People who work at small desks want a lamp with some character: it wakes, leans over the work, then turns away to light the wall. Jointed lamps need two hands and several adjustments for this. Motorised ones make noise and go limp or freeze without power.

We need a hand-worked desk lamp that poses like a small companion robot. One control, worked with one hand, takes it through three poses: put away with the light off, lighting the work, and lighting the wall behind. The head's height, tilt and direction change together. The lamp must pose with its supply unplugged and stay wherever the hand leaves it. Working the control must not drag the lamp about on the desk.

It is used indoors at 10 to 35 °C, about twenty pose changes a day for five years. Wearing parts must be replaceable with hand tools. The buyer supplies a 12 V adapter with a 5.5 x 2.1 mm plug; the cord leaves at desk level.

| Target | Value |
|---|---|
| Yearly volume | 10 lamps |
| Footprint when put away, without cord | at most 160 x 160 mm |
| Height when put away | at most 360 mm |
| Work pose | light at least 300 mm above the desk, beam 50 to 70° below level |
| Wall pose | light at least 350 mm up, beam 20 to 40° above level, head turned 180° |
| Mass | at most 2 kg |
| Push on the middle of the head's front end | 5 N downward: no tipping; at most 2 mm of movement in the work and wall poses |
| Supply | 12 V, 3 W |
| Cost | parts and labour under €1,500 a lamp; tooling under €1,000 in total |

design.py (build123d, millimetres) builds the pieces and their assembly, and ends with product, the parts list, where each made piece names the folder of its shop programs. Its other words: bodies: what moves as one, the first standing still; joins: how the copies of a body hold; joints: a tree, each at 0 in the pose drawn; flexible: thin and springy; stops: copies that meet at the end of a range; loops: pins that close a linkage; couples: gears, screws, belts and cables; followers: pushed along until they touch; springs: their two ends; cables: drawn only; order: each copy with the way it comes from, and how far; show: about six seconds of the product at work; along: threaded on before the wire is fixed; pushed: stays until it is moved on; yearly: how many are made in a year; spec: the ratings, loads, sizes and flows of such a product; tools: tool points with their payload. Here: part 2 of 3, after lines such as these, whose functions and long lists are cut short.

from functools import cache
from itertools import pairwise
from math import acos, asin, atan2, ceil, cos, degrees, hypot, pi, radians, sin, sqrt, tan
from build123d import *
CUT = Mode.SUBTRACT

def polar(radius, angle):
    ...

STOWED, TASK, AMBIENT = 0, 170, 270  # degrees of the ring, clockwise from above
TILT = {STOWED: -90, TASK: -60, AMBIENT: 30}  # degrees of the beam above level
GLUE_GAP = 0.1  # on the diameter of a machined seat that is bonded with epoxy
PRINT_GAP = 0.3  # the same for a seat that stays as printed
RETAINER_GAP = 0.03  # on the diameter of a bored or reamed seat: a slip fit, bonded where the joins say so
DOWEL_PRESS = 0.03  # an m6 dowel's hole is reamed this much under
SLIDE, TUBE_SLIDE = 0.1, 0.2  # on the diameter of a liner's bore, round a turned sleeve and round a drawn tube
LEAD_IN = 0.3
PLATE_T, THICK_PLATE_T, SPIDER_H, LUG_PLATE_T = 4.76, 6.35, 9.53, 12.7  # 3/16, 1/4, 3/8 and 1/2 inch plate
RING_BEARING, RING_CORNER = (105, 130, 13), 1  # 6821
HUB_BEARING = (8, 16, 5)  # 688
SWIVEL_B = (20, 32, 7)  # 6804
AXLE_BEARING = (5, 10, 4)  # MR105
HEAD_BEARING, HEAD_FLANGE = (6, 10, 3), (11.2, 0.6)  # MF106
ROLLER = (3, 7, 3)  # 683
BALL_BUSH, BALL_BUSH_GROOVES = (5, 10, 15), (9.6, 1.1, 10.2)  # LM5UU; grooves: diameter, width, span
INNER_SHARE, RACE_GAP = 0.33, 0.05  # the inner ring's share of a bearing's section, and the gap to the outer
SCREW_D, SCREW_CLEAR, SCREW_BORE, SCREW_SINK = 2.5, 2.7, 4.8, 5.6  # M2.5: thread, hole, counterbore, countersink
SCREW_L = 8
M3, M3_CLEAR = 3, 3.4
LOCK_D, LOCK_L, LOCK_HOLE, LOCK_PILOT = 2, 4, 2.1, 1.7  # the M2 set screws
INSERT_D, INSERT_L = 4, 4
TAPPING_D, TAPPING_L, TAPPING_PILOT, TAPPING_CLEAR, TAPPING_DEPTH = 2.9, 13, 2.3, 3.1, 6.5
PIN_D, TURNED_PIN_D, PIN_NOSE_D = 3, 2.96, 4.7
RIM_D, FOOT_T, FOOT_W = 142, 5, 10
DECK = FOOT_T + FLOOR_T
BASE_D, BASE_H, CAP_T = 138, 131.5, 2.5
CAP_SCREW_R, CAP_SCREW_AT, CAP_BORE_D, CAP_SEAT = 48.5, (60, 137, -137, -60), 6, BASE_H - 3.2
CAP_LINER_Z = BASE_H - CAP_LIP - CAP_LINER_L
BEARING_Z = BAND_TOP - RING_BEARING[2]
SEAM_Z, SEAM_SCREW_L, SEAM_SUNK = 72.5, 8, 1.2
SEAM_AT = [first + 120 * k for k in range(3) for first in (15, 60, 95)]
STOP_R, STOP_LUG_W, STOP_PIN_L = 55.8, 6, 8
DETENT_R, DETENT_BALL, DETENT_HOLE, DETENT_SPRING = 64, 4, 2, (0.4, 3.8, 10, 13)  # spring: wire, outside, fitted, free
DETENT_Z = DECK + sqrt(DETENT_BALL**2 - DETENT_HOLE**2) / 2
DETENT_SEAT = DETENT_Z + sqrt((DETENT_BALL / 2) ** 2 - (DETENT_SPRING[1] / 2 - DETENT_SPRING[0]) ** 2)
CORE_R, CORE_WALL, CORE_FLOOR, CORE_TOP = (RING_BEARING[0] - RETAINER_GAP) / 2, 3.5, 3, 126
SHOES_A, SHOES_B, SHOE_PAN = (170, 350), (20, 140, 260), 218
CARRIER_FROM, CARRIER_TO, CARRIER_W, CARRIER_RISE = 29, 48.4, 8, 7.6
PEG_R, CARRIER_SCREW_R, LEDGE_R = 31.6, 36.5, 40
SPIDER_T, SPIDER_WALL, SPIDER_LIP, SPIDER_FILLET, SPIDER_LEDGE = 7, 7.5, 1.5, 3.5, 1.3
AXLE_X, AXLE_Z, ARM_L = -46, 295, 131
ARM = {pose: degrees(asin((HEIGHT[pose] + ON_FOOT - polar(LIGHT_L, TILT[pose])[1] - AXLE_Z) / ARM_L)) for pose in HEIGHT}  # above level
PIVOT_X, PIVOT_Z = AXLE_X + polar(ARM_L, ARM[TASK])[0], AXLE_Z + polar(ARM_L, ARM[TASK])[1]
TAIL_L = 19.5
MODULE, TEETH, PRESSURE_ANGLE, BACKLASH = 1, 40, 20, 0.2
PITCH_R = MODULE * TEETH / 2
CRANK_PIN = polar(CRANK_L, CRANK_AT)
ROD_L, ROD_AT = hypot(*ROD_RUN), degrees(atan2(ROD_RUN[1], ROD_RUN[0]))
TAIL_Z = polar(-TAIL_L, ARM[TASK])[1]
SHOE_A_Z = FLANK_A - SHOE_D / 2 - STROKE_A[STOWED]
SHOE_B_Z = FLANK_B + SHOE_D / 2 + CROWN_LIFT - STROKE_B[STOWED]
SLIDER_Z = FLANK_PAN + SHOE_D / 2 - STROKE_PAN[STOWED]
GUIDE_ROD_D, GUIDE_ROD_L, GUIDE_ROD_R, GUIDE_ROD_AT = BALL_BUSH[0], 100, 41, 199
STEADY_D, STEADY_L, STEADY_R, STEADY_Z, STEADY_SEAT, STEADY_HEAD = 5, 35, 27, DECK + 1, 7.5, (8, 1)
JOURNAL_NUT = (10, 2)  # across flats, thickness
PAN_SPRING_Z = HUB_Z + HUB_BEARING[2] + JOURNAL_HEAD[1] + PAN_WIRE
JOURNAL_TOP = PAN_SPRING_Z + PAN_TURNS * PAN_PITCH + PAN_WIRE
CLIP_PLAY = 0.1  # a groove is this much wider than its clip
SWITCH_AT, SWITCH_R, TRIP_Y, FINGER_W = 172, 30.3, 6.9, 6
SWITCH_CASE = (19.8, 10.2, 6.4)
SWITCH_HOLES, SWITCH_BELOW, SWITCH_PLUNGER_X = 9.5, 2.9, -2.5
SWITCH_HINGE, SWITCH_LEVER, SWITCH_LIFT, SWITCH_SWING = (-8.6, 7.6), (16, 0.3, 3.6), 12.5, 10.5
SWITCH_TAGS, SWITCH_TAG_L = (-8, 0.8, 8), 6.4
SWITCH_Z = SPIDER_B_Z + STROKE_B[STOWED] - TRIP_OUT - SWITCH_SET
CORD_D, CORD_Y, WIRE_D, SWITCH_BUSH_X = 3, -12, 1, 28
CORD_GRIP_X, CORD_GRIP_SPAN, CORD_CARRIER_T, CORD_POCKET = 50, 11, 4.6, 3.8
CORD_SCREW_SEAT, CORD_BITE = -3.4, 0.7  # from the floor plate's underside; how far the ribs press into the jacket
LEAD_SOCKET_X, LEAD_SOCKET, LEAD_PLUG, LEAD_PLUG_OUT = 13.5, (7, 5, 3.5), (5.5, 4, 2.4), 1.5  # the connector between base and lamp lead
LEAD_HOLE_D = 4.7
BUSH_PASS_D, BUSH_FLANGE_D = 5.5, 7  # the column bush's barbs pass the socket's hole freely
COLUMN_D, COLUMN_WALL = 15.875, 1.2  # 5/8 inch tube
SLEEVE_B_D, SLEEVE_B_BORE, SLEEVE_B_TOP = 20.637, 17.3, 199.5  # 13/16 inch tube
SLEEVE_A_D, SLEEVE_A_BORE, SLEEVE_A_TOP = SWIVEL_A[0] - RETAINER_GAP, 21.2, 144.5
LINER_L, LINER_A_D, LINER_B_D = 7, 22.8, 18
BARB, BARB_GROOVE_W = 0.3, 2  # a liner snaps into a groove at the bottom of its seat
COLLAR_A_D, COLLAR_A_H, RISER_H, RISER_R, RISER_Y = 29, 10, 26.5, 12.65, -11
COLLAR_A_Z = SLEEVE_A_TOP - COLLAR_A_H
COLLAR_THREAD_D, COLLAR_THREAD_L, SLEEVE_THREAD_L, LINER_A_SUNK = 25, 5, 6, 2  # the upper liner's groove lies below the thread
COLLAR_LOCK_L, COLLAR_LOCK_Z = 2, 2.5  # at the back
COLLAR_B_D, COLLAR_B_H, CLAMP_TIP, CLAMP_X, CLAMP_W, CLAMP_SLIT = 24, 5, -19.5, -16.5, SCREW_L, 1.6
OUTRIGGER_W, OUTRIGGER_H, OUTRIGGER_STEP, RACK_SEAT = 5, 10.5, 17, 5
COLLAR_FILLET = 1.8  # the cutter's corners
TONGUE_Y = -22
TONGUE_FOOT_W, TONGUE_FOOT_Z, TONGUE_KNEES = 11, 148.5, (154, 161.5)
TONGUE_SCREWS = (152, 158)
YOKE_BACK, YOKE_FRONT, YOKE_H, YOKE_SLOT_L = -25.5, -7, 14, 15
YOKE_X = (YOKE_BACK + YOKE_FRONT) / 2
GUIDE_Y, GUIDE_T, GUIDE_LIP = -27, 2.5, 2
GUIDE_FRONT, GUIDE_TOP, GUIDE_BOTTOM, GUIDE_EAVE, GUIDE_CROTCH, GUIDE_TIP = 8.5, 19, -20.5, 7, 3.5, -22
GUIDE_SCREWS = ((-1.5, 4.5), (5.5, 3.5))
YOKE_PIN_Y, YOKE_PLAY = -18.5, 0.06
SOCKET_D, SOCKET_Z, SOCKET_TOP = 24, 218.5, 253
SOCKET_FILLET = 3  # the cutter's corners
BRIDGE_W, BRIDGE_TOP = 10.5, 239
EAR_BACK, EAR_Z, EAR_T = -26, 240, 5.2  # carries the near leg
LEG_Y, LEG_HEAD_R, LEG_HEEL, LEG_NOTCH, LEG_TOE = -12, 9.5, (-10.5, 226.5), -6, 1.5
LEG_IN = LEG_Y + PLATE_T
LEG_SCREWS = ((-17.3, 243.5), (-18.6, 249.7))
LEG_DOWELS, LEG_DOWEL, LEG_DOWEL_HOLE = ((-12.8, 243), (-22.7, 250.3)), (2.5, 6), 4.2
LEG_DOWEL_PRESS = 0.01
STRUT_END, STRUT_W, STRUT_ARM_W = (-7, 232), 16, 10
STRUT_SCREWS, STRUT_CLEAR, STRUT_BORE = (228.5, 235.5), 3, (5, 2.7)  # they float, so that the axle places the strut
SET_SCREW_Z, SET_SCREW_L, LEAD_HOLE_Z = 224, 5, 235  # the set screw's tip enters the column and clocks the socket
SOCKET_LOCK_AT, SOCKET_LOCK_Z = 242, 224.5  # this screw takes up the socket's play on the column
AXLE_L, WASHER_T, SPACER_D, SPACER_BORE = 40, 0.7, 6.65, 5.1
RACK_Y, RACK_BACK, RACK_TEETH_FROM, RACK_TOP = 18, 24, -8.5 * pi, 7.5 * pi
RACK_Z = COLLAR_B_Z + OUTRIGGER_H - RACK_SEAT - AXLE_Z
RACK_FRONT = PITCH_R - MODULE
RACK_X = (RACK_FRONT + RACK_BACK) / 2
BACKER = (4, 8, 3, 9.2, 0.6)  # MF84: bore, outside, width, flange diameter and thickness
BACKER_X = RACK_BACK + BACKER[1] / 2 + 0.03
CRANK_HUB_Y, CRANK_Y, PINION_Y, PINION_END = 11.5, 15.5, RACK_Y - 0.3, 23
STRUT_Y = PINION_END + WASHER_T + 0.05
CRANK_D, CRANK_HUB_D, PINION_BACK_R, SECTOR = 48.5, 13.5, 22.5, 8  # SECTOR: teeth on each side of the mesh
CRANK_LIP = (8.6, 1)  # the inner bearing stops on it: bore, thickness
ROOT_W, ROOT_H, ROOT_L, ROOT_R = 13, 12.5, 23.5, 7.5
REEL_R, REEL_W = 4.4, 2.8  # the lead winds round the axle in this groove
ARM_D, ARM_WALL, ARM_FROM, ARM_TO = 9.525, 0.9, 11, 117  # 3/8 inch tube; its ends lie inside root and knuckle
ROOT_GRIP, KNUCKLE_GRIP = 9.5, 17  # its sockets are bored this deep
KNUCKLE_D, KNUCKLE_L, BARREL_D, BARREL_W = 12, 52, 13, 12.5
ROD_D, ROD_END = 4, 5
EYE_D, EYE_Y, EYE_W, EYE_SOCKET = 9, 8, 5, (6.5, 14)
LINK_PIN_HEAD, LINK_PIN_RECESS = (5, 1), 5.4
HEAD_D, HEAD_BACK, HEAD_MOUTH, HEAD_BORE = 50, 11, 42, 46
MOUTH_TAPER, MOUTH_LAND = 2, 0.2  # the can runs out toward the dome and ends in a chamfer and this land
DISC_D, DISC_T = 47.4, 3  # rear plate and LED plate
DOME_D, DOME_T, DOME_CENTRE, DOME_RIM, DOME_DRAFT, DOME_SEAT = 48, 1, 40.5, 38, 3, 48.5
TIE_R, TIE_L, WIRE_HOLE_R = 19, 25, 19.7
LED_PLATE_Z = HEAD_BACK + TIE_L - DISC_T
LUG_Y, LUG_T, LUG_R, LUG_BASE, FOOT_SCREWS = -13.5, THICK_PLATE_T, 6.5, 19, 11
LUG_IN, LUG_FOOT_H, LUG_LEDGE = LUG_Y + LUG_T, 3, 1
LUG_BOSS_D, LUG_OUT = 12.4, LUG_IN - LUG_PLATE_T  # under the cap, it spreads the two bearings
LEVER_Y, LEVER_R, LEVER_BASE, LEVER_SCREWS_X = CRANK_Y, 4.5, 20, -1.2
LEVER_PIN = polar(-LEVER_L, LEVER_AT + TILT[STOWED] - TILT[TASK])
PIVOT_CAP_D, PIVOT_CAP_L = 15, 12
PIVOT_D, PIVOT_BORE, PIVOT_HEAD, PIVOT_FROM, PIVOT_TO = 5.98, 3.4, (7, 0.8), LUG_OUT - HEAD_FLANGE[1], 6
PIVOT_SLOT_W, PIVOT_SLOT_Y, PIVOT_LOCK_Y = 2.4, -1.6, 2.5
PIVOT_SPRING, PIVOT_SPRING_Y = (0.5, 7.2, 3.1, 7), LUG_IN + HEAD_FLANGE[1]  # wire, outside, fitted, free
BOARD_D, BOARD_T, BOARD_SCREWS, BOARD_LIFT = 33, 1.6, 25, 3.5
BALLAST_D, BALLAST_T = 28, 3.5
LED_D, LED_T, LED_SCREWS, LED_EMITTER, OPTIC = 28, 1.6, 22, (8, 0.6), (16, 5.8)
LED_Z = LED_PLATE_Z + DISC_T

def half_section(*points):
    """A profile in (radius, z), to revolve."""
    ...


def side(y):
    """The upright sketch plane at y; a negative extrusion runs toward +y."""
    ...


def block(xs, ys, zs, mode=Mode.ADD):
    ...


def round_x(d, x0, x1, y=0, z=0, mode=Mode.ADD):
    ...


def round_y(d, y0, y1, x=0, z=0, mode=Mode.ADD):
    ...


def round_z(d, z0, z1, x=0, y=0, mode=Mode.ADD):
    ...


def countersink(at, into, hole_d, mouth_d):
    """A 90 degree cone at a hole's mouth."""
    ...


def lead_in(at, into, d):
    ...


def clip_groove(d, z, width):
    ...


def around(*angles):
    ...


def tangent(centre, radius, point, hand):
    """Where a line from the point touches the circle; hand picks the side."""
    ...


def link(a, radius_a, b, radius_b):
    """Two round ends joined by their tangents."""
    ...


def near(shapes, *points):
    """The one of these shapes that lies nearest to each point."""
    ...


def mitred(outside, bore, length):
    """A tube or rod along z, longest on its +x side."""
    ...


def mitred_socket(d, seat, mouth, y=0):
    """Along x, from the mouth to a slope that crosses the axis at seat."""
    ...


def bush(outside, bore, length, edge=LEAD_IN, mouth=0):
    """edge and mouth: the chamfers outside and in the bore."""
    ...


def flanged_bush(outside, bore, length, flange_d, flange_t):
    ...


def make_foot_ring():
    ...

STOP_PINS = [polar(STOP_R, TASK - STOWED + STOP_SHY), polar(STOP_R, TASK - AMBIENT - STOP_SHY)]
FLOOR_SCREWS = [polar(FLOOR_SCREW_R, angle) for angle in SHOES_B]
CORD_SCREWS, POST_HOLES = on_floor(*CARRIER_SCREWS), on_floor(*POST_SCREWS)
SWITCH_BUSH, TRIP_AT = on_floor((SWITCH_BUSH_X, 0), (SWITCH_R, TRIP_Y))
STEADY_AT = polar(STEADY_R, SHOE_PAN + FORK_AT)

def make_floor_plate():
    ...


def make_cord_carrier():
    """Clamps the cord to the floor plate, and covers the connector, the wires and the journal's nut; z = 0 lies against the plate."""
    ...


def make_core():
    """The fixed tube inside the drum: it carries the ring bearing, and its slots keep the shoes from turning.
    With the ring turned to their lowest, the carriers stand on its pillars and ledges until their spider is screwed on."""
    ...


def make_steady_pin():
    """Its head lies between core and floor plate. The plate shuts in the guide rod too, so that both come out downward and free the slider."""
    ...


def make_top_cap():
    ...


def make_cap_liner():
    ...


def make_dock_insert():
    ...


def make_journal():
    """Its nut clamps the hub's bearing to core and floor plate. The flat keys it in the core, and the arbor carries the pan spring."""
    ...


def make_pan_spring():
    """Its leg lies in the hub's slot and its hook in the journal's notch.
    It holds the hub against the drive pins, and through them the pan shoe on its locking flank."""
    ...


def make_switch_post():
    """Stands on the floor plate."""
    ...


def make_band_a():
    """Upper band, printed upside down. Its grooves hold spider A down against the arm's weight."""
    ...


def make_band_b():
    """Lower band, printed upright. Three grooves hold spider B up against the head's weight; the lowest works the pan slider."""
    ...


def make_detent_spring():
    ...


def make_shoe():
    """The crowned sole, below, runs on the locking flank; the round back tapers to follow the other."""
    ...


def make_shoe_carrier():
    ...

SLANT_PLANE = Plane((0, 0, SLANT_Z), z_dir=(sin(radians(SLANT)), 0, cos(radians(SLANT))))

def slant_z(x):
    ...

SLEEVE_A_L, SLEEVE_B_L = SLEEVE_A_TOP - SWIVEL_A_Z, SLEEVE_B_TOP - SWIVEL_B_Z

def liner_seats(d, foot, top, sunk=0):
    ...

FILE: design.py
def make_sleeve_b():
    r, seat = SLEEVE_B_D / 2, (SWIVEL_B[0] - RETAINER_GAP) / 2
    with BuildPart() as sleeve:
        revolve(half_section((SLEEVE_B_BORE / 2, 0), (seat - LEAD_IN, 0), (seat, LEAD_IN), (seat, SWIVEL_B[2]), (r, SWIVEL_B[2]),
                             (r, SLEEVE_B_L - LEAD_IN), (r - LEAD_IN, SLEEVE_B_L), (SLEEVE_B_BORE / 2, SLEEVE_B_L)), Axis.Z)
        liner_seats(LINER_B_D, 0, SLEEVE_B_L)
    return sleeve.part


def liner(seat, bore):
    """Its barb, at z = 0, goes in first."""
    r, shoulder = (seat - RETAINER_GAP) / 2, BARB_GROOVE_W - CLIP_PLAY
    with BuildPart() as piece:
        revolve(half_section((bore / 2, 0), (r - 0.1, 0), (seat / 2 + BARB, shoulder - 0.4), (seat / 2 + BARB, shoulder), (r, shoulder),
                             (r, LINER_L - 0.2), (r - 0.2, LINER_L), (bore / 2, LINER_L)), Axis.Z)
    return piece.part


def make_liner_a():
    return liner(LINER_A_D, SLEEVE_B_D + TUBE_SLIDE)


def make_liner_b():
    return liner(LINER_B_D, COLUMN_D + TUBE_SLIDE)


TONGUE_IN, PAD_H = TONGUE_Y + THICK_PLATE_T, COLLAR_A_Z + RISER_H - TONGUE_FOOT_Z
TONGUE_SCREW_Y = -SLEEVE_A_D / 2  # where the screws' heads lie


def riser_plan(pad):
    """The part of the collar's wall that rises to the tongue; pad: with the flat that the tongue lies on."""
    r, half = COLLAR_A_D / 2, TONGUE_FOOT_W / 2
    with BuildSketch() as plan:
        Circle(r)
        if pad:
            Rectangle(TONGUE_FOOT_W, -TONGUE_IN, align=(Align.CENTER, Align.MAX))
            fillet(near(plan.vertices(), (-half, 1 - r), (half, 1 - r)), COLLAR_FILLET)
        with Locations((0, RISER_Y)):
            Rectangle(2 * COLLAR_A_D, COLLAR_A_D, align=(Align.CENTER, Align.MIN), mode=CUT)
        Circle(RISER_R, mode=CUT)
    return plan.sketch


def make_collar_a():
    """Threaded above and bored below, where it squares itself on the sleeve; a set screw locks the setting."""
    with BuildPart() as collar:
        round_z(COLLAR_A_D, 0, COLLAR_A_H)
        extrude(Pos(0, 0, RISER_H) * riser_plan(False), COLLAR_A_H - RISER_H)
        extrude(Pos(0, 0, RISER_H) * riser_plan(True), -PAD_H)
        round_z(COLLAR_THREAD_D, 0, COLLAR_A_H, mode=CUT)
        round_z(COLLAR_THREAD_D + RETAINER_GAP, 0, COLLAR_A_H - COLLAR_THREAD_L, mode=CUT)
        lead_in((0, 0, 0), (0, 0, 1), COLLAR_THREAD_D)
        round_x(LOCK_D, -COLLAR_A_D, 0, 0, COLLAR_LOCK_Z, CUT)
        for z in TONGUE_SCREWS:
            round_y(SCREW_CLEAR, TONGUE_IN, 0, 0, z - COLLAR_A_Z, CUT)
            round_y(SCREW_SINK, TONGUE_SCREW_Y, 0, 0, z - COLLAR_A_Z, CUT)
            countersink((0, TONGUE_SCREW_Y, z - COLLAR_A_Z), (0, -1, 0), SCREW_CLEAR, SCREW_SINK)
    return collar.part


def yoke_slot(play):
    with BuildSketch() as slot:
        with Locations((YOKE_X, TAIL_Z)):
            SlotOverall(YOKE_SLOT_L + play, ROLLER[1] + play)
    return slot.sketch


TONGUE_TAP = 4.6  # blind


def make_tongue_a():
    """The blade from collar A up to the yoke, in whose slot the roller on the arm's tail runs. Its origin is on the axle."""
    back, front, foot = -AXLE_X - TONGUE_FOOT_W / 2, -AXLE_X + TONGUE_FOOT_W / 2, TONGUE_FOOT_Z - AXLE_Z
    top, chin = TAIL_Z + YOKE_H / 2, TAIL_Z - YOKE_H / 2
    with BuildPart() as tongue:
        with BuildSketch(side(TONGUE_Y)):
            Polygon((back, foot), (front, foot), (front, TONGUE_KNEES[1] - AXLE_Z), (YOKE_FRONT, chin - 1.2), (YOKE_FRONT, top), (YOKE_BACK, top), (YOKE_BACK, chin),
                    (YOKE_FRONT - 14, chin), (back, TONGUE_KNEES[0] - AXLE_Z), align=None)
            add(yoke_slot(YOKE_PLAY), mode=CUT)
        extrude(amount=-THICK_PLATE_T)
        for z in TONGUE_SCREWS:
            round_y(SCREW_D, TONGUE_IN - TONGUE_TAP, TONGUE_IN, -AXLE_X, z - AXLE_Z, CUT)
    return tongue.part


def make_guide_pad():
    """Plugged into the yoke's slot, it runs between the guide's lips."""
    with BuildPart() as pad:
        block((YOKE_BACK, YOKE_FRONT), (GUIDE_Y + GUIDE_T + 0.2, TONGUE_Y), (TAIL_Z - YOKE_H / 2, TAIL_Z + YOKE_H / 2))
        with BuildSketch(side(TONGUE_Y)):
            add(yoke_slot(-PRINT_GAP))
        extrude(amount=TONGUE_Y - YOKE_PIN_Y + LINK_PIN_HEAD[1] + 0.4)
    return pad.part


GUIDE_SEAT = LEG_Y + 4 - SCREW_L


def make_guide():
    """A channel for the yoke, on a block that is screwed to the near leg; the slanted gap lets the raised tongue in."""
    back, front = YOKE_BACK - 0.2, YOKE_FRONT + 0.2
    lip = front + GUIDE_LIP
    with BuildPart() as guide:
        with BuildSketch(side(GUIDE_Y)):
            Polygon((lip - 0.4, GUIDE_CROTCH), (GUIDE_FRONT, GUIDE_TIP), (GUIDE_FRONT, GUIDE_EAVE), (lip, GUIDE_TOP), (lip - 0.4, GUIDE_TOP), align=None)
        extrude(amount=GUIDE_Y - LEG_Y)
        block((back - GUIDE_LIP, lip), (GUIDE_Y, GUIDE_Y + GUIDE_T), (GUIDE_BOTTOM, GUIDE_TOP))
        block((front, lip), (GUIDE_Y, TONGUE_Y - 0.2), (GUIDE_BOTTOM, GUIDE_TOP))
        block((back - GUIDE_LIP, back), (GUIDE_Y, TONGUE_Y + 3), (GUIDE_BOTTOM, GUIDE_TOP))
        for x, z in GUIDE_SCREWS:
            round_y(SCREW_CLEAR, GUIDE_Y, LEG_Y, x, z, CUT)
            round_y(SCREW_BORE, GUIDE_Y, GUIDE_SEAT, x, z, CUT)
        x, z = GUIDE_SCREWS[1]
        block((x, GUIDE_FRONT), (GUIDE_Y, GUIDE_Y + 3.5), (z - 1.6, z + 1.6), CUT)
        round_x(2.5, lip - 1, GUIDE_FRONT, TONGUE_Y + 0.4, z + 0.7, CUT)  # grease hole to the yoke
    return guide.part


RACK_AT = (AXLE_X + RACK_X, RACK_Y + PLATE_T / 2)
RACK_BLOCK, RACK_SLOT = (6.4, PLATE_T + 3.6), PLATE_T + 0.24
OUTRIGGER_L, OUTRIGGER_AT = hypot(*RACK_AT), degrees(atan2(RACK_AT[1], RACK_AT[0]))
COLLAR_B_BORE = SLEEVE_B_D + 0.02
CLAMP_SCREW_D, CLAMP_SCREW_CLEAR = 2, 2.2


def outrigger_plan(start):
    with BuildSketch() as plan:
        with around(OUTRIGGER_AT), Locations((start, 0)):
            Rectangle(OUTRIGGER_L - start, OUTRIGGER_W, align=(Align.MIN, Align.CENTER))
        with Locations(RACK_AT):
            Rectangle(*RACK_BLOCK)
        x, y = RACK_AT
        fillet(near(plan.vertices(), (x + RACK_BLOCK[0] / 2, y), (x, y - RACK_BLOCK[1] / 2)), COLLAR_FILLET)
    return plan.sketch


def collar_b_plan():
    r = COLLAR_B_D / 2
    with BuildSketch() as plan:
        add(outrigger_plan(0))
        Rectangle(-CLAMP_TIP, CLAMP_W, align=(Align.MAX, Align.CENTER))
        fillet(near(plan.vertices(), (-CLAMP_W, CLAMP_W / 2)), COLLAR_FILLET)
        Circle(r)
        fillet(near(plan.vertices(), (-r, -CLAMP_W / 2), polar(r, OUTRIGGER_AT - 12)), COLLAR_FILLET)
    return plan.sketch


def make_collar_b():
    """A slit clamp with an outrigger, in whose end the rack stands."""
    with BuildPart() as collar:
        extrude(collar_b_plan(), COLLAR_B_H)
        extrude(outrigger_plan(OUTRIGGER_STEP), OUTRIGGER_H)
        round_z(COLLAR_B_BORE, 0, COLLAR_B_H, mode=CUT)
        block((CLAMP_TIP, 0), (-CLAMP_SLIT / 2, CLAMP_SLIT / 2), (0, COLLAR_B_H), CUT)
        round_y(CLAMP_SCREW_CLEAR, -CLAMP_W / 2, 0, CLAMP_X, COLLAR_B_H / 2, CUT)
        round_y(CLAMP_SCREW_D, 0, CLAMP_W / 2, CLAMP_X, COLLAR_B_H / 2, CUT)
        with Locations((*RACK_AT, OUTRIGGER_H)):
            Box(OUTRIGGER_L, RACK_SLOT, 2 * RACK_SEAT, mode=CUT)
        round_z(SCREW_CLEAR, 0, OUTRIGGER_H, *RACK_AT, CUT)
        countersink((*RACK_AT, 0), (0, 0, 1), SCREW_CLEAR, SCREW_SINK)
    return collar.part


RACK_TAP = 6


def rack_blank():
    with BuildSketch(side(RACK_Y)) as strip, Locations((RACK_FRONT, RACK_Z)):
        Rectangle(RACK_BACK - RACK_FRONT, RACK_TOP + pi * MODULE * 3 / 4 - RACK_Z, align=(Align.MIN, Align.MIN))
    return strip.sketch


def make_tongue_b():
    """The tilt rack. Its origin is on the axle, where a tooth stands."""
    depth, lean = 2.25 * MODULE, tan(radians(PRESSURE_ANGLE))
    root = pi * MODULE / 4 - 1.25 * MODULE * lean
    with BuildPart() as rack:
        extrude(rack_blank(), -PLATE_T)
        with BuildSketch(side(RACK_Y)):
            with Locations(*[(RACK_FRONT, RACK_TEETH_FROM + k * pi * MODULE) for k in range(round((RACK_TOP - RACK_TEETH_FROM) / (pi * MODULE)) + 1)]):
                Polygon((0, -root - depth * lean), (depth, -root), (depth, root), (0, root + depth * lean), align=None)
        extrude(amount=-PLATE_T, mode=CUT)
        round_z(SCREW_D, RACK_Z, RACK_Z + RACK_TAP, RACK_X, RACK_AT[1], CUT)
    return rack.part


STRUT_TAP = 7.5
SOCKET_BORE = COLUMN_D + GLUE_GAP
EAR_CORNER = ((EAR_BACK + 6.9, EAR_Z), (EAR_BACK, EAR_Z + 10.7))  # cut back to the near leg's edge
LEG_SEAT = (LEG_NOTCH + 0.1, LEG_HEEL[1] - 0.1)


def bridge_plan():
    r = SOCKET_D / 2
    with BuildSketch(Plane.XY.offset(SOCKET_Z)) as plan:
        Circle(r)
        Rectangle(BRIDGE_W, STRUT_Y, align=(Align.MAX, Align.MIN))
        fillet(near(plan.vertices(), (0, r), (-BRIDGE_W, r / 2)), SOCKET_FILLET)
    return plan.sketch


def ear_plan():
    r = SOCKET_D / 2
    with BuildSketch(Plane.XY.offset(EAR_Z)) as plan:
        Circle(r)
        with Locations((0, LEG_IN)):
            Rectangle(-EAR_BACK, EAR_T, align=(Align.MAX, Align.MIN))
        fillet(near(plan.vertices(), (-r, LEG_IN + EAR_T), (-0.8 * r, LEG_IN)), SOCKET_FILLET)
    return plan.sketch


def make_bracket_socket():
    """Held on the column by two set screws. Its ear carries the near leg, on two dowels, and its bridge the strut."""
    r = SOCKET_D / 2
    with BuildPart() as socket:
        round_z(SOCKET_D, SOCKET_Z, SOCKET_TOP)
        extrude(bridge_plan(), BRIDGE_TOP - SOCKET_Z)
        extrude(ear_plan(), SOCKET_TOP - EAR_Z)
        with BuildSketch(side(LEG_Y)):
            Polygon((EAR_BACK, EAR_Z), *EAR_CORNER, align=None)
        extrude(amount=-r, mode=CUT)
        with BuildSketch(side(LEG_Y)), Locations(LEG_SEAT):
            RectangleRounded(2 * SOCKET_D, 2 * SOCKET_D, SOCKET_FILLET, align=(Align.MAX, Align.MIN))
        extrude(amount=-PLATE_T, mode=CUT)
        split(bisect_by=SLANT_PLANE, keep=Keep.BOTTOM)
        round_z(SOCKET_BORE, SOCKET_Z, SOCKET_TOP, mode=CUT)
        lead_in((0, 0, SOCKET_Z), (0, 0, 1), SOCKET_BORE)
        round_x(BUSH_PASS_D, -r - 1, 0, 0, LEAD_HOLE_Z, CUT)
        round_x(M3, -r - 1, 0, 0, SET_SCREW_Z, CUT)
        with around(SOCKET_LOCK_AT):
            round_x(LOCK_D, 0, r + 1, 0, SOCKET_LOCK_Z, CUT)
        for x, z in LEG_DOWELS:
            round_y(LEG_DOWEL[0] - LEG_DOWEL_PRESS, LEG_IN, LEG_IN + LEG_DOWEL_HOLE, x, z, CUT)
        for x, z in LEG_SCREWS:
            round_y(SCREW_CLEAR, LEG_IN, 0, x, z, CUT)
        for z in STRUT_SCREWS:
            round_y(SCREW_D, STRUT_Y - STRUT_TAP, STRUT_Y, -BRIDGE_W / 2, z, CUT)
    return socket.part


def from_axle(x, z):
    return x - AXLE_X, z - AXLE_Z


LEG_TAP = 4.2  # blind


def make_near_leg():
    heel, toe = from_axle(*LEG_HEEL), from_axle(LEG_TOE, slant_z(LEG_TOE) + 0.2)
    instep, ankle = from_axle(LEG_NOTCH, LEG_HEEL[1]), from_axle(LEG_NOTCH, slant_z(LEG_NOTCH) + 0.2)
    with BuildPart() as leg:
        with BuildSketch(side(LEG_Y)) as outline:
            Polygon(tangent((0, 0), LEG_HEAD_R, heel, -1), heel, instep, ankle, toe, tangent((0, 0), LEG_HEAD_R, toe, 1), align=None)
            fillet(near(outline.vertices(), instep), SOCKET_FILLET)
            fillet(near(outline.vertices(), toe), 0.5)  # a laser leaves no feather edge
            Circle(LEG_HEAD_R)
        extrude(amount=-PLATE_T)
        round_y(AXLE_BEARING[0] - DOWEL_PRESS, LEG_Y, LEG_IN, mode=CUT)
        lead_in((0, LEG_IN, 0), (0, -1, 0), AXLE_BEARING[0])
        for at in LEG_DOWELS:
            round_y(LEG_DOWEL[0] + RETAINER_GAP, LEG_IN - LEG_DOWEL_HOLE, LEG_IN, *from_axle(*at), CUT)
        for x, z in GUIDE_SCREWS:
            round_y(SCREW_D, LEG_Y, LEG_IN, x, z, CUT)
        for at in LEG_SCREWS:
            round_y(SCREW_D, LEG_IN - LEG_TAP, LEG_IN, *from_axle(*at), CUT)
    return leg.part


STRUT_OUT = STRUT_Y + PLATE_T


def make_strut():
    """The bracket's far leg, which goes onto the axle last; its short arm carries the roller behind the rack."""
    with BuildPart() as strut:
        with BuildSketch(side(STRUT_Y)):
            add(link((0, 0), STRUT_W / 2, from_axle(*STRUT_END), STRUT_W / 2))
            with Locations((BACKER_X / 2, 0)):
                SlotCenterToCenter(BACKER_X, STRUT_ARM_W)
        extrude(amount=-PLATE_T)
        round_y(AXLE_BEARING[0] + RETAINER_GAP, STRUT_Y, STRUT_OUT, mode=CUT)
        lead_in((0, STRUT_Y, 0), (0, 1, 0), AXLE_BEARING[0])
        round_y(BACKER[0] - DOWEL_PRESS, STRUT_Y, STRUT_OUT, BACKER_X, mode=CUT)
        for height in STRUT_SCREWS:
            x, z = from_axle(-BRIDGE_W / 2, height)
            round_y(STRUT_CLEAR, STRUT_Y, STRUT_OUT, x, z, CUT)
            round_y(STRUT_BORE[0], STRUT_OUT - STRUT_BORE[1], STRUT_OUT, x, z, CUT)
    return strut.part


def make_axle_spacer():
    return bush(SPACER_D, SPACER_BORE, CRANK_HUB_Y - ROOT_W / 2, 0)


def make_crank_spacer():
    return bush(SPACER_D, SPACER_BORE, PINION_END - CRANK_HUB_Y - 2 * AXLE_BEARING[2], 0)


def make_axle_washer():
    return bush(SPACER_D, SPACER_BORE, WASHER_T, 0)


# The pinion, with its origin on the axle

RING_CLEAR = 2.2  # a bore this much over a small bearing's own clears its inner ring
AXLE_SEAT = AXLE_BEARING[1] + RETAINER_GAP
PIN_BUSH_SEAT = 5
PIN_SEAT_Y, CRANK_PIN_Y = (y - LINK_PIN_HEAD[1] for y in (LEVER_Y + PLATE_T, PINION_END))  # where the heads of the rod's pins lie


def make_pin_bush():
    """The crank pin turns in it."""
    return bush(PIN_BUSH_SEAT - RETAINER_GAP, PIN_D, CRANK_PIN_Y - CRANK_Y)


def involute_tooth():
    """One tooth on +x."""
    pressure = radians(PRESSURE_ANGLE)
    base = PITCH_R * cos(pressure)

    def flank(r, hand):
        roll = acos(base / r)
        return polar(r, hand * degrees((pi * MODULE / 2 - BACKLASH) / (2 * PITCH_R) + tan(pressure) - pressure - tan(roll) + roll))

    with BuildSketch() as tooth:
        with BuildLine():
            for hand in (-1, 1):
                ThreePointArc(flank(base, hand), flank(PITCH_R, hand), flank(PITCH_R + MODULE, hand))
            Line(flank(PITCH_R + MODULE, -1), flank(PITCH_R + MODULE, 1))
            Polyline(flank(base, -1), (base - MODULE, flank(base, -1)[1]), (base - MODULE, flank(base, 1)[1]), flank(base, 1))
        make_face()
    return tooth.sketch


def make_pinion():
    """In one piece with the crank disc, so that one bore takes both bearings. Teeth on the front half only; the back is a plain rim."""
    step = 360 / TEETH
    with BuildPart() as pinion:
        with BuildSketch(side(PINION_Y)):
            Circle(PINION_BACK_R)
            Rectangle(CRANK_D, CRANK_D, align=(Align.MIN, Align.CENTER), mode=CUT)
            Circle(PITCH_R - 1.25 * MODULE)
            tooth = involute_tooth()
            with around(*[(k + 0.5) * step for k in range(-SECTOR, SECTOR)]):
                add(tooth)
        extrude(amount=PINION_Y - PINION_END)
        round_y(CRANK_D, CRANK_Y, PINION_Y)
        round_y(CRANK_HUB_D, CRANK_HUB_Y - CRANK_LIP[1], CRANK_Y)
        round_y(CRANK_LIP[0], 0, PINION_END, mode=CUT)
        round_y(AXLE_SEAT, CRANK_HUB_Y, PINION_END, mode=CUT)
        lead_in((0, PINION_END, 0), (0, -1, 0), AXLE_BEARING[1])
        round_y(PIN_BUSH_SEAT, CRANK_Y, PINION_END, *CRANK_PIN, CUT)
        round_y(LINK_PIN_RECESS, CRANK_PIN_Y, PINION_END, *CRANK_PIN, CUT)
    return pinion.part


# Arm and rod; +x runs toward the head

ARM_SEAT = ARM_D + GLUE_GAP
TAIL_END = (2 - TAIL_L, -2)  # the centre of the tail's round end: the tail is deep on its underside
TAIL_BOSS_D, TAIL_BOSS_Y = 12, -14.5
REEL_LEAVES = 75  # degrees round the reel at which the lead runs off into the tube


def make_arm_root():
    half = ROOT_W / 2
    with BuildPart() as root:
        with BuildSketch(Plane.YZ):
            RectangleRounded(ROOT_W, ROOT_H, 1.2)
        extrude(amount=ROOT_L)
        with BuildSketch(side(-half)):
            add(link((0, 0), ROOT_R, TAIL_END, ROOT_R))
        extrude(amount=-ROOT_W)
        round_y(TAIL_BOSS_D, TAIL_BOSS_Y, 0, *TAIL_END)
        round_y(PIN_NOSE_D, YOKE_PIN_Y + ROLLER[2], 0, -TAIL_L)
        with BuildSketch(side(-REEL_W / 2)):
            Polygon((-10, 10), (-10, -10), (10, -10), (4, 0), (2, 10), align=None)
            with Locations(polar(REEL_R, REEL_LEAVES)):
                Rectangle(ARM_FROM + 1, REEL_W - 0.6, rotation=REEL_LEAVES - 90, align=(Align.MIN, Align.MIN))
            Circle(REEL_R, mode=CUT)
        extrude(amount=-REEL_W, mode=CUT)
        round_y(AXLE_BEARING[0] + RING_CLEAR, -half, half, mode=CUT)
        for hand in (-1, 1):
            round_y(AXLE_SEAT, hand * half, hand * (half - AXLE_BEARING[2]), mode=CUT)
            lead_in((0, hand * half, 0), (0, -hand, 0), AXLE_BEARING[1])
        mitred_socket(ARM_D + PRINT_GAP, ARM_FROM, ROOT_L - ROOT_GRIP)
        round_x(ARM_SEAT, ROOT_L - ROOT_GRIP, ROOT_L, mode=CUT)
        lead_in((ROOT_L, 0, 0), (-1, 0, 0), ARM_SEAT)
        round_y(PIN_D, YOKE_PIN_Y, -half, -TAIL_L, mode=CUT)
    return root.part


def make_arm_tube():
    return mitred(ARM_D, ARM_D - 2 * ARM_WALL, ARM_TO - ARM_FROM)


PIVOT_SEAT, PIVOT_SPRING_SEAT = HEAD_BEARING[0] + RETAINER_GAP, PIVOT_SPRING_Y + PIVOT_SPRING[2]

def make_knuckle():
    """Its origin is on the head's pivot. The lead is drawn straight through the pivot, and then fed down the arm through the slot in the far side."""
    half = BARREL_W / 2
    with BuildPart() as knuckle:
        round_x(KNUCKLE_D, -KNUCKLE_L, 0)
        round_y(BARREL_D, -half, half)
        mitred_socket(ARM_D + PRINT_GAP, ARM_TO - ARM_L, KNUCKLE_GRIP - KNUCKLE_L)
        round_x(ARM_SEAT, -KNUCKLE_L, KNUCKLE_GRIP - KNUCKLE_L, mode=CUT)
        lead_in((-KNUCKLE_L, 0, 0), (1, 0, 0), ARM_SEAT)
        round_x(5, -KNUCKLE_L, 0, mode=CUT)
        round_y(PIVOT_SEAT, -half, half, mode=CUT)
        round_y(PIVOT_SPRING[1] + 2 * PRINT_GAP, -half, PIVOT_SPRING_SEAT, mode=CUT)
        block((-BARREL_D / 2 - 2, 0), (0, half), (-PIVOT_SLOT_W / 2, PIVOT_SLOT_W / 2), CUT)
        round_z(LOCK_PILOT, 0, BARREL_D, 0, PIVOT_LOCK_Y, CUT)
    return knuckle.part


PIVOT_L = PIVOT_TO - PIVOT_FROM
PIVOT_MOUTH = 4.6  # the wires turn in this countersink


def make_pivot_tube():
    """The spring presses the head's bearings against its flange. The set screw's tip enters its wall, and keeps the wires' slot facing the arm."""
    with BuildPart() as tube:
        add(flanged_bush(PIVOT_D, PIVOT_BORE, PIVOT_L, *PIVOT_HEAD))
        countersink((0, 0, -PIVOT_HEAD[1]), (0, 0, 1), PIVOT_BORE, PIVOT_MOUTH)
        with BuildSketch(Plane.YZ), Locations((0, PIVOT_L)):
            SlotCenterToCenter(2 * (PIVOT_TO - PIVOT_SLOT_Y), PIVOT_SLOT_W, rotation=90)
        extrude(amount=-PIVOT_D, mode=CUT)
        round_y(LOCK_HOLE, -PIVOT_D, 0, 0, PIVOT_LOCK_Y - PIVOT_FROM, CUT)
    return tube.part


def make_pivot_spring():
    wire, outside, fitted, _ = PIVOT_SPRING
    return bush(outside, outside - 2 * wire, fitted, 0)


def make_tilt_rod():
    return mitred(ROD_D, 0, ROD_L - 2 * ROD_END)


ROD_Y = EYE_Y + EYE_W / 2


def make_rod_eye():
    """The eyes are pinned to crank and lever before their adhesive sets, so that they cure in line."""
    with BuildPart() as eye:
        round_y(EYE_D, EYE_Y, EYE_Y + EYE_W)
        round_y(EYE_D - 1.5, EYE_Y, CRANK_Y - 0.2)
        round_x(EYE_SOCKET[0], EYE_D / 2 - 1.2, EYE_SOCKET[1], ROD_Y)
        mitred_socket(ROD_D + PRINT_GAP, ROD_END, EYE_SOCKET[1], ROD_Y)
        round_y(PIN_D, EYE_Y, CRANK_Y, mode=CUT)
    return eye.part


def make_link_pin():
    return flanged_bush(TURNED_PIN_D, 0, PIN_SEAT_Y - EYE_Y, *LINK_PIN_HEAD)


def make_crank_pin():
    return flanged_bush(TURNED_PIN_D, 0, CRANK_PIN_Y - EYE_Y, *LINK_PIN_HEAD)


# The head. Lug, lever, cap, can and dome have their origin on the pivot, with +z along the beam.

FOOT_TAP = 6.5
FOOT_HOLES = [(x + hand * FOOT_SCREWS / 2, y) for x, y in ((0, LUG_Y + LUG_T / 2), (LEVER_SCREWS_X, LEVER_Y + PLATE_T / 2)) for hand in (-1, 1)]
TIE_HOLES = [(hand * TIE_R, 0) for hand in (-1, 1)]
BOARD_HOLES = [(hand * BOARD_SCREWS / 2, 0) for hand in (-1, 1)]
LED_HOLES = [(hand * LED_SCREWS / 2, 0) for hand in (-1, 1)]


def standing_lug(centre, radius, base):
    """A round end on a stepped foot that stands on the rear plate."""
    left, right = ((hand * (base / 2 - LUG_LEDGE), HEAD_BACK - LUG_FOOT_H) for hand in (-1, 1))
    with BuildSketch() as outline:
        Polygon(tangent(centre, radius, right, -1), right, left, tangent(centre, radius, left, 1), align=None)
        with Locations(centre):
            Circle(radius)
        with Locations((0, HEAD_BACK)):
            Rectangle(base, LUG_FOOT_H, align=(Align.CENTER, Align.MAX))
    return outline.sketch


def make_head_lug():
    with BuildPart() as lug:
        with BuildSketch(side(LUG_Y)):
            add(standing_lug((0, 0), LUG_R, LUG_BASE))
        extrude(amount=-LUG_T)
        round_y(LUG_BOSS_D, LUG_OUT, LUG_Y)
        round_y(HEAD_BEARING[1] + RETAINER_GAP, LUG_OUT, LUG_IN, mode=CUT)
        for x, y in FOOT_HOLES[:2]:
            round_z(SCREW_D, HEAD_BACK - FOOT_TAP, HEAD_BACK, x, y, CUT)
    return lug.part


def make_head_lever():
    with BuildPart() as lever:
        with BuildSketch(side(LEVER_Y)):
            add(standing_lug(LEVER_PIN, LEVER_R, LEVER_BASE))
        extrude(amount=-PLATE_T)
        round_y(PIN_D, LEVER_Y, PIN_SEAT_Y, *LEVER_PIN, CUT)
        round_y(LINK_PIN_RECESS, PIN_SEAT_Y, LEVER_Y + PLATE_T, *LEVER_PIN, CUT)
        for x, y in FOOT_HOLES[2:]:
            round_z(SCREW_D, HEAD_BACK - FOOT_TAP, HEAD_BACK, x, y, CUT)
    return lever.part


def make_pivot_cap():
    end = LUG_Y - PIVOT_CAP_L
    with BuildPart() as cap:
        round_y(PIVOT_CAP_D, end, LUG_Y)
        round_y(LUG_BOSS_D + PRINT_GAP, end + 1, LUG_Y, mode=CUT)
        block((-1.3, 1.3), (end + 1, LUG_Y), (0, PIVOT_CAP_D), CUT)  # open to the rim, so that the cap goes on over the lead
    return cap.part


def make_head_can():
    """Both rims, which a hand can meet, are chamfered."""
    r, bore, rebate, lip = HEAD_D / 2, HEAD_BORE / 2, (DISC_D + 0.1) / 2, DOME_SEAT / 2
    with BuildPart() as can:
        revolve(half_section((rebate, HEAD_BACK), (r - LEAD_IN, HEAD_BACK), (r, HEAD_BACK + LEAD_IN), (r, HEAD_MOUTH - MOUTH_TAPER),
                             (lip + MOUTH_LAND + LEAD_IN, HEAD_MOUTH - LEAD_IN), (lip + MOUTH_LAND, HEAD_MOUTH), (lip, HEAD_MOUTH), (lip, DOME_RIM - LEAD_IN),
                             (rebate, DOME_RIM - LEAD_IN), (rebate, LED_PLATE_Z), (bore, LED_PLATE_Z), (bore, HEAD_BACK + DISC_T), (rebate, HEAD_BACK + DISC_T)), Axis.Z)
    return can.part


def make_rear_plate():
    with BuildPart() as plate:
        add(bush(DISC_D, 0, DISC_T))
        for d, holes in ((SCREW_CLEAR, FOOT_HOLES + TIE_HOLES), (SCREW_D, BOARD_HOLES), (LEAD_HOLE_D, [(0, -WIRE_HOLE_R)])):
            for x, y in holes:
                round_z(d, 0, DISC_T, x, y, CUT)
        for x, y in TIE_HOLES:
            countersink((x, y, 0), (0, 0, 1), SCREW_CLEAR, SCREW_SINK)
    return plate.part


def make_led_plate():
    with BuildPart() as plate:
        add(bush(DISC_D, 0, DISC_T))
        for d, holes in ((SCREW_CLEAR, LED_HOLES), (SCREW_D, TIE_HOLES), (LEAD_HOLE_D, [(0, WIRE_HOLE_R)])):
            for x, y in holes:
                round_z(d, 0, DISC_T, x, y, CUT)
    return plate.part


def make_ballast():
    """Takes the LED's screws and spreads its heat. Its weight helps to load shoes B, except in the dock, where the head hangs plumb."""
    with BuildPart() as ballast:
        add(bush(BALLAST_D, 0, BALLAST_T))
        for x, y in LED_HOLES:
            round_z(SCREW_D, 0, BALLAST_T, x, y, CUT)
    return ballast.part


def make_board_carrier():
    """Its arm ends in a jaw that pinches the lead, so that no pull reaches the plug."""
    jaw, gap = 2.5, WIRE_D - 0.1
    with BuildPart() as carrier:
        with BuildSketch():
            SlotCenterToCenter(BOARD_SCREWS, 7)
            Rectangle(2 * jaw, WIRE_HOLE_R, align=(Align.CENTER, Align.MAX))
        extrude(amount=1.5)
        block((-jaw, jaw), (-WIRE_HOLE_R - jaw, jaw - WIRE_HOLE_R), (0, BOARD_LIFT))
        block((-WIRE_D - 0.1, jaw), (-WIRE_HOLE_R - gap / 2, gap / 2 - WIRE_HOLE_R), (0, BOARD_LIFT), CUT)
        for x, y in BOARD_HOLES:
            round_z(6, 0, BOARD_LIFT, x, y)
            round_z(SCREW_CLEAR, 0, BOARD_LIFT, x, y, CUT)
    return carrier.part


def make_driver_board():
    with BuildPart() as board:
        round_z(BOARD_D, 0, BOARD_T)
        for x, y in BOARD_HOLES:
            round_z(SCREW_CLEAR, 0, BOARD_T, x, y, CUT)
    return board.part


def dome_body(radius, rim):
    """Half the section of a ball that runs out into a drafted skirt."""
    x, z = polar(radius, DOME_DRAFT)
    with BuildSketch(Plane.XZ) as half:
        with BuildLine():
            Polyline((0, DOME_CENTRE + radius), (0, rim), (x + (DOME_CENTRE + z - rim) * tan(radians(DOME_DRAFT)), rim), (x, DOME_CENTRE + z))
            CenterArc((0, DOME_CENTRE), radius, DOME_DRAFT, 90 - DOME_DRAFT)
        make_face()
    return half.sketch


def make_dome():
    with BuildPart() as dome:
        revolve(dome_body(DOME_D / 2, DOME_RIM), Axis.Z)
        revolve(dome_body(DOME_D / 2 - DOME_T, DOME_RIM), Axis.Z, mode=CUT)
    return dome.part


# Bought parts


def race_d(bore, outside):
    return bore + INNER_SHARE * (outside - bore)


def ball_track(bore, outside, z, play=0, mode=Mode.ADD):
    with Locations((0, 0, z)):
        Torus(race_d(bore, outside) / 2, (outside - bore) / 9 + play, mode=mode)


@cache
def make_inner_ring(bore, outside, width, track=True):
    """track: with the ring that its balls sweep."""
    with BuildPart() as ring:
        add(bush(race_d(bore, outside), bore, width, 0, 0.2))
        if track:
            ball_track(bore, outside, width / 2)
    return ring.part


@cache
def make_outer_ring(bore, outside, width, track=True, corner=0.3):
    with BuildPart() as ring:
        add(bush(outside, race_d(bore, outside) + 2 * RACE_GAP, width, corner))
        if track:
            ball_track(bore, outside, width / 2, RACE_GAP, CUT)
    return ring.part


@cache
def make_flanged_ring(bore, outside, width, flange_d, flange_t):
    with BuildPart() as ring:
        add(flanged_bush(outside, race_d(bore, outside) + 2 * RACE_GAP, width - flange_t, flange_d, flange_t))
        ball_track(bore, outside, width / 2 - flange_t, RACE_GAP, CUT)
    return ring.part


@cache
def make_roller():
    return bush(ROLLER[1], ROLLER[0], ROLLER[2], mouth=0.2)


def make_backing_roller():
    bore, outside, width, flange_d, flange_t = BACKER
    return flanged_bush(outside, bore, width - flange_t, flange_d, flange_t)


@cache
def make_ball_bush():
    (bore, outside, length), (groove, width, span) = BALL_BUSH, BALL_BUSH_GROOVES
    with BuildPart() as sleeve:
        add(bush(outside, bore + RACE_GAP, length, 0.2))
        for z in ((length - span) / 2, (length + span) / 2 - width):
            clip_groove(groove, z, width)
    return sleeve.part


@cache
def make_dowel(d, length):
    return bush(d, 0, length, d / 10)


def hex_socket(across, top, depth):
    with BuildSketch(Plane.XY.offset(top)) as key:
        RegularPolygon(across / 2, 6, major_radius=False)
    extrude(key.sketch, -depth, mode=CUT)


@cache
def make_cap_screw(d, length):
    """ISO 4762."""
    head, key = {2: (3.8, 1.5), 2.5: (4.5, 2), 3: (5.5, 2.5)}[d]
    with BuildPart() as screw:
        revolve(half_section((0, -length), (0.38 * d, -length), (d / 2, 0.12 * d - length), (d / 2, 0), (head / 2, 0), (head / 2, 0.9 * d), (head / 2 - 0.08 * d, d), (0, d)), Axis.Z)
        hex_socket(key, d, 0.55 * d)
    return screw.part


@cache
def make_countersunk_screw(length):
    """ISO 10642 M2.5."""
    r, head = SCREW_D / 2, SCREW_SINK / 2
    with BuildPart() as screw:
        revolve(half_section((0, -length), (r - 0.25, -length), (r, 0.25 - length), (r, r - head), (head, 0), (0, 0)), Axis.Z)
        hex_socket(1.5, 0, 1.1)
    return screw.part


@cache
def make_set_screw(length, d=M3):
    """ISO 4026."""
    with BuildPart() as screw:
        revolve(half_section((0, -length), (0.38 * d, -length), (d / 2, 0.12 * d - length), (d / 2, 0), (0, 0)), Axis.Z)
        hex_socket({2: 0.9, 3: 1.5}[d], 0, 0.39 * length)
    return screw.part


def make_journal_nut():
    across, thickness = JOURNAL_NUT
    with BuildPart() as nut:
        with BuildSketch():
            RegularPolygon(across / 2, 6, major_radius=False)
            Circle(HUB_BEARING[0] / 2, mode=CUT)
        extrude(amount=thickness)
    return nut.part


@cache
def make_tapping_screw(d, length):
    """Pan head, cross recess."""
    head, high = 0.95 * d, 0.83 * d
    with BuildPart() as screw:
        revolve(half_section((0, -length), (d / 10, -length), (d / 2, 0.8 * d - length), (d / 2, 0), (head, 0), (head, 0.58 * high), (0.65 * head, high), (0, high)), Axis.Z)
        with around(0, 90):
            block((-d / 2, d / 2), (-d / 10, d / 10), (0.46 * high, high), CUT)
    return screw.part


@cache
def make_insert():
    with BuildPart() as insert:
        round_z(INSERT_D, -INSERT_L, 0)
        round_z(M3, -INSERT_L, 0, mode=CUT)
    return insert.part


def make_circlip(groove, thickness, back, lug, lug_w, gap, hole):
    inner, across = groove / 2, (gap + lug_w) / 2
    with BuildPart() as clip:
        with BuildSketch():
            with Locations((0, 0.2 * back)):
                Circle(inner + 0.8 * back)
            with Locations((-across, -0.6 * inner), (across, -0.6 * inner)):
                Rectangle(lug_w, inner + lug, align=(Align.CENTER, Align.MAX))
            Circle(inner + lug, mode=Mode.INTERSECT)
            Circle(inner, mode=CUT)
            Rectangle(gap, inner + 2 * lug, align=(Align.CENTER, Align.MAX), mode=CUT)
            down = sqrt((inner + lug - hole) ** 2 - across**2)
            with Locations((-across, -down), (across, -down)):
                Circle(hole / 2, mode=CUT)
        extrude(amount=thickness)
    return clip.part


def make_detent_ball():
    with BuildPart() as ball:
        Sphere(DETENT_BALL / 2)
    return ball.part


SWITCH_TOP, SWITCH_MID = SWITCH_CASE[1] - SWITCH_BELOW, SWITCH_CASE[2] / 2


def make_switch_case():
    length, _, thickness = SWITCH_CASE
    with BuildPart() as case:
        block((-length / 2, length / 2), (-SWITCH_BELOW, SWITCH_TOP), (0, thickness))
        chamfer(case.edges().filter_by(Axis.Z), 0.4)
        for hand in (-1, 1):
            round_z(2.35, 0, thickness, hand * SWITCH_HOLES / 2, mode=CUT)
        with Locations((SWITCH_PLUNGER_X, SWITCH_TOP, SWITCH_MID)):
            Box(2.9, 5.6, 2.1, mode=CUT)  # the plunger's guide
        with Locations((*SWITCH_HINGE, SWITCH_MID)):
            Cylinder(0.65, SWITCH_LEVER[2] + 0.2, mode=CUT)
    return case.part


def make_switch_lever():
    """With the plunger, which follows it."""
    (x, y), width = SWITCH_HINGE, SWITCH_LEVER[2]
    with BuildPart() as lever:
        with Locations(Location((x, y, SWITCH_MID), (0, 0, SWITCH_LIFT))):
            Cylinder(0.6, width)
            Box(*SWITCH_LEVER, align=(Align.MIN, Align.CENTER, Align.CENTER))
        round_y(2, SWITCH_TOP - 1, y + (SWITCH_PLUNGER_X - x) * tan(radians(SWITCH_LIFT)) - 0.1, SWITCH_PLUNGER_X, SWITCH_MID)
    return lever.part


def make_switch_terminals():
    tip = -SWITCH_BELOW - SWITCH_TAG_L
    with BuildPart() as tags:
        for x in SWITCH_TAGS:
            block((x - 0.25, x + 0.25), (tip, -SWITCH_BELOW), (SWITCH_MID - 1.6, SWITCH_MID + 1.6))
            round_x(1.6, x - 1, x + 1, tip + 2.2, SWITCH_MID, CUT)
    return tags.part


def keyed_plug(play, mode=Mode.ADD):
    """x = 0 at the socket's mouth; the rib, off the middle, lets it in one way only."""
    length, half_w, half_h = LEAD_PLUG[0] - LEAD_PLUG_OUT, LEAD_PLUG[1] / 2 + play, LEAD_PLUG[2] / 2 + play
    block((-LEAD_PLUG_OUT, length), (-half_w, half_w), (-half_h, half_h), mode)
    block((-LEAD_PLUG_OUT, length), (0.6 - play, 1.4 + play), (0, half_h + 0.25), mode)


def make_lead_plug():
    """Its contacts are crimped on the lead, threaded down from the head, and only then latched into it."""
    with BuildPart() as plug:
        keyed_plug(0)
    return plug.part


def make_lead_socket():
    with BuildPart() as socket:
        Box(*LEAD_SOCKET, align=(Align.MIN, Align.CENTER, Align.CENTER))
        keyed_plug(0.03, CUT)
    return socket.part


def make_led():
    with BuildPart() as led:
        round_z(LED_D, 0, LED_T)
        round_z(LED_EMITTER[0], LED_T, LED_T + LED_EMITTER[1])
        for x, y in LED_HOLES:
            round_z(SCREW_CLEAR, 0, LED_T, x, y, CUT)
    return led.part


def make_optic():
    (d, height), pocket = OPTIC, LED_EMITTER[0] / 2 + 0.2
    with BuildPart() as optic:
        revolve(half_section((pocket, 0), (pocket + 1.8, 0), (d / 2, height - 1), (d / 2, height), (0, height), (0, 1.5), (pocket, 1.5)), Axis.Z)
    return optic.part


JACK_D, JACK_L = 10, 30


def make_dc_socket():
    """On the cord's end, for a 5.5 x 2.1 plug."""
    with BuildPart() as jack:
        revolve(half_section((0, 0), (CORD_D / 2 + 1, 0), (JACK_D / 2, 10), (JACK_D / 2, JACK_L), (2.8, JACK_L), (2.8, JACK_L - 10), (1, JACK_L - 10), (1, JACK_L - 2), (0, JACK_L - 2)), Axis.Z)
    return jack.part


# Places

ALONG_X, ALONG_Y, BACK_X, BACK_Y, DOWN = Rot(0, 90, 0), Rot(-90, 0, 0), Rot(0, -90, 0), Rot(90, 0, 0), Rot(180, 0, 0)  # where a piece's +z points
AT_AXLE = Pos(AXLE_X, 0, AXLE_Z)
AT_ARM = AT_AXLE * Rot(0, -ARM[TASK], 0)
AT_KNUCKLE = AT_ARM * Pos(ARM_L, 0, 0)
AT_HEAD = Pos(PIVOT_X, 0, PIVOT_Z) * Rot(0, 90 - TILT[TASK], 0)
AT_ROD = AT_AXLE * Pos(CRANK_PIN[0], 0, CRANK_PIN[1]) * Rot(0, -ROD_AT, 0)
AT_SLIDER = Pos(0, 0, SLIDER_Z) * Rot(0, 0, SHOE_PAN)
AT_CORD = Rot(0, 0, SWITCH_AT)
AT_SWITCH = AT_CORD * Location(Plane((SWITCH_R - SWITCH_MID, 0, SWITCH_Z), x_dir=(0, 1, 0), z_dir=(1, 0, 0)))
AT_CONNECTOR = AT_CORD * Pos(LEAD_SOCKET_X, 0, FOOT_T - CORD_POCKET / 2)
ALONG_ARM = ALONG_X * Rot(0, 0, 90)  # a mitred piece, with its long side toward +y
AT_CARRIERS = [Pos(0, 0, z) * Rot(0, 0, angle) for z, shoes in ((SHOE_A_Z, SHOES_A), (SHOE_B_Z, SHOES_B)) for angle in shoes]
AT_SHOES = [*AT_CARRIERS, AT_SLIDER]
AT_JACK = Pos(-112, 128, JACK_D / 2) * Rot(0, 0, 118) * ALONG_X  # the cord's run over the desk
AXLE_BEARINGS_Y = (-ROOT_W / 2, ROOT_W / 2 - AXLE_BEARING[2], CRANK_HUB_Y, PINION_END - AXLE_BEARING[2])
AT_HEAD_BEARINGS = (AT_HEAD * Pos(0, LUG_OUT, 0) * ALONG_Y, AT_HEAD * Pos(0, LUG_IN, 0) * BACK_Y)
AT_LEAD_BUSHES = (Pos(*SWITCH_BUSH, DECK) * DOWN, Pos(0, 0, JOURNAL_TOP) * DOWN, AT_HEAD * Pos(0, -WIRE_HOLE_R, HEAD_BACK), AT_HEAD * Pos(0, WIRE_HOLE_R, LED_Z) * DOWN)
BACKER_Y = RACK_Y + PLATE_T + 0.1  # its flange lies beside the rack


def at_liners(foot, top):
    return Pos(0, 0, foot + LINER_L) * DOWN, Pos(0, 0, top - LINER_L)


if __name__ == "__main__":
    shoe, carrier, liner_a, liner_b = make_shoe(), make_shoe_carrier(), make_liner_a(), make_liner_b()
    eye, link_pin, washer = make_rod_eye(), make_link_pin(), make_axle_washer()
    assembly = Compound(children=[
        Location() * make_core(),  # Core-1
        Location() * make_foot_ring(),  # Foot ring-1
        Pos(0, 0, FOOT_T) * make_floor_plate(),  # Floor plate-1
        *[Pos(x, y, DECK) * DOWN * make_insert() for x, y in FLOOR_SCREWS],  # Insert
        *[Pos(*polar(CAP_SCREW_R, angle), CORE_TOP) * make_insert() for angle in CAP_SCREW_AT],  # Insert
        *[Pos(x, y, FOOT_T) * DOWN * make_cap_screw(M3, SCREW_L) for x, y in FLOOR_SCREWS],  # Base screw
        *[Pos(*polar(CAP_SCREW_R, angle), CAP_SEAT) * make_cap_screw(M3, SCREW_L) for angle in CAP_SCREW_AT],  # Base screw
        *[Pos(x, y, FOOT_T) * make_dowel(PIN_D, STOP_PIN_L) for x, y in STOP_PINS],  # Stop pin
        AT_CORD * Pos(0, 0, FOOT_T) * make_cord_carrier(),  # Cord carrier-1
        *[Pos(x, y, FOOT_T + CORD_SCREW_SEAT) * DOWN * make_countersunk_screw(6) for x, y in CORD_SCREWS],  # Short countersunk screw
        AT_JACK * make_dc_socket(),  # DC socket-1
        AT_CONNECTOR * make_lead_socket(),  # Lead socket-1
        AT_CONNECTOR * make_lead_plug(),  # Lead plug-1
        Location() * make_top_cap(),  # Top cap-1
        Pos(0, 0, CAP_LINER_Z) * make_cap_liner(),  # Cap liner-1
        Pos(0, 0, BASE_H) * make_dock_insert(),  # Dock insert-1
        Location() * make_journal(),  # Journal-1
        Pos(0, 0, FOOT_T - JOURNAL_NUT[1]) * make_journal_nut(),  # Journal nut-1
        Pos(0, 0, PAN_SPRING_Z) * make_pan_spring(),  # Pan spring-1
        Pos(*STEADY_AT, STEADY_Z) * make_steady_pin(),  # Steady pin-1
        Pos(*polar(GUIDE_ROD_R, GUIDE_ROD_AT), DECK) * make_dowel(GUIDE_ROD_D, GUIDE_ROD_L),  # Guide rod-1
        AT_CORD * Pos(0, 0, DECK) * make_switch_post(),  # Switch post-1
        AT_SWITCH * make_switch_case(),  # Switch case-1
        AT_SWITCH * make_switch_lever(),  # Switch lever-1
        AT_SWITCH * make_switch_terminals(),  # Switch terminals-1
        *[AT_SWITCH * Pos(hand * SWITCH_HOLES / 2, 0, 0) * DOWN * make_tapping_screw(2.2, 13) for hand in (-1, 1)],  # Switch screw
        *[place * Pos(CARRIER_SCREW_R, 0, CARRIER_RISE + SPIDER_T) * make_tapping_screw(TAPPING_D, TAPPING_L) for place in AT_CARRIERS],  # Tapping screw
        *[Pos(x, y, FOOT_T) * DOWN * make_tapping_screw(TAPPING_D, TAPPING_L) for x, y in POST_HOLES],  # Tapping screw

        Location() * make_band_a(),  # Band A-1
        Location() * make_band_b(),  # Band B-1
        *[Rot(0, 0, angle) * Pos(BASE_D / 2 - SEAM_SUNK, 0, SEAM_Z) * ALONG_X * make_set_screw(SEAM_SCREW_L) for angle in SEAM_AT],  # Seam screw
        Pos(0, 0, BEARING_Z) * make_inner_ring(*RING_BEARING),  # Ring bearing inner ring-1
        Pos(0, 0, BEARING_Z) * make_outer_ring(*RING_BEARING, corner=RING_CORNER),  # Ring bearing outer ring-1
        Pos(DETENT_R, 0, DETENT_Z) * make_detent_ball(),  # Detent ball-1
        Pos(DETENT_R, 0, DETENT_SEAT) * make_detent_spring(),  # Detent spring-1

        *[place * Rot(180 * (k < len(SHOES_A)), 0, 0) * shoe for k, place in enumerate(AT_SHOES)],  # Shoe
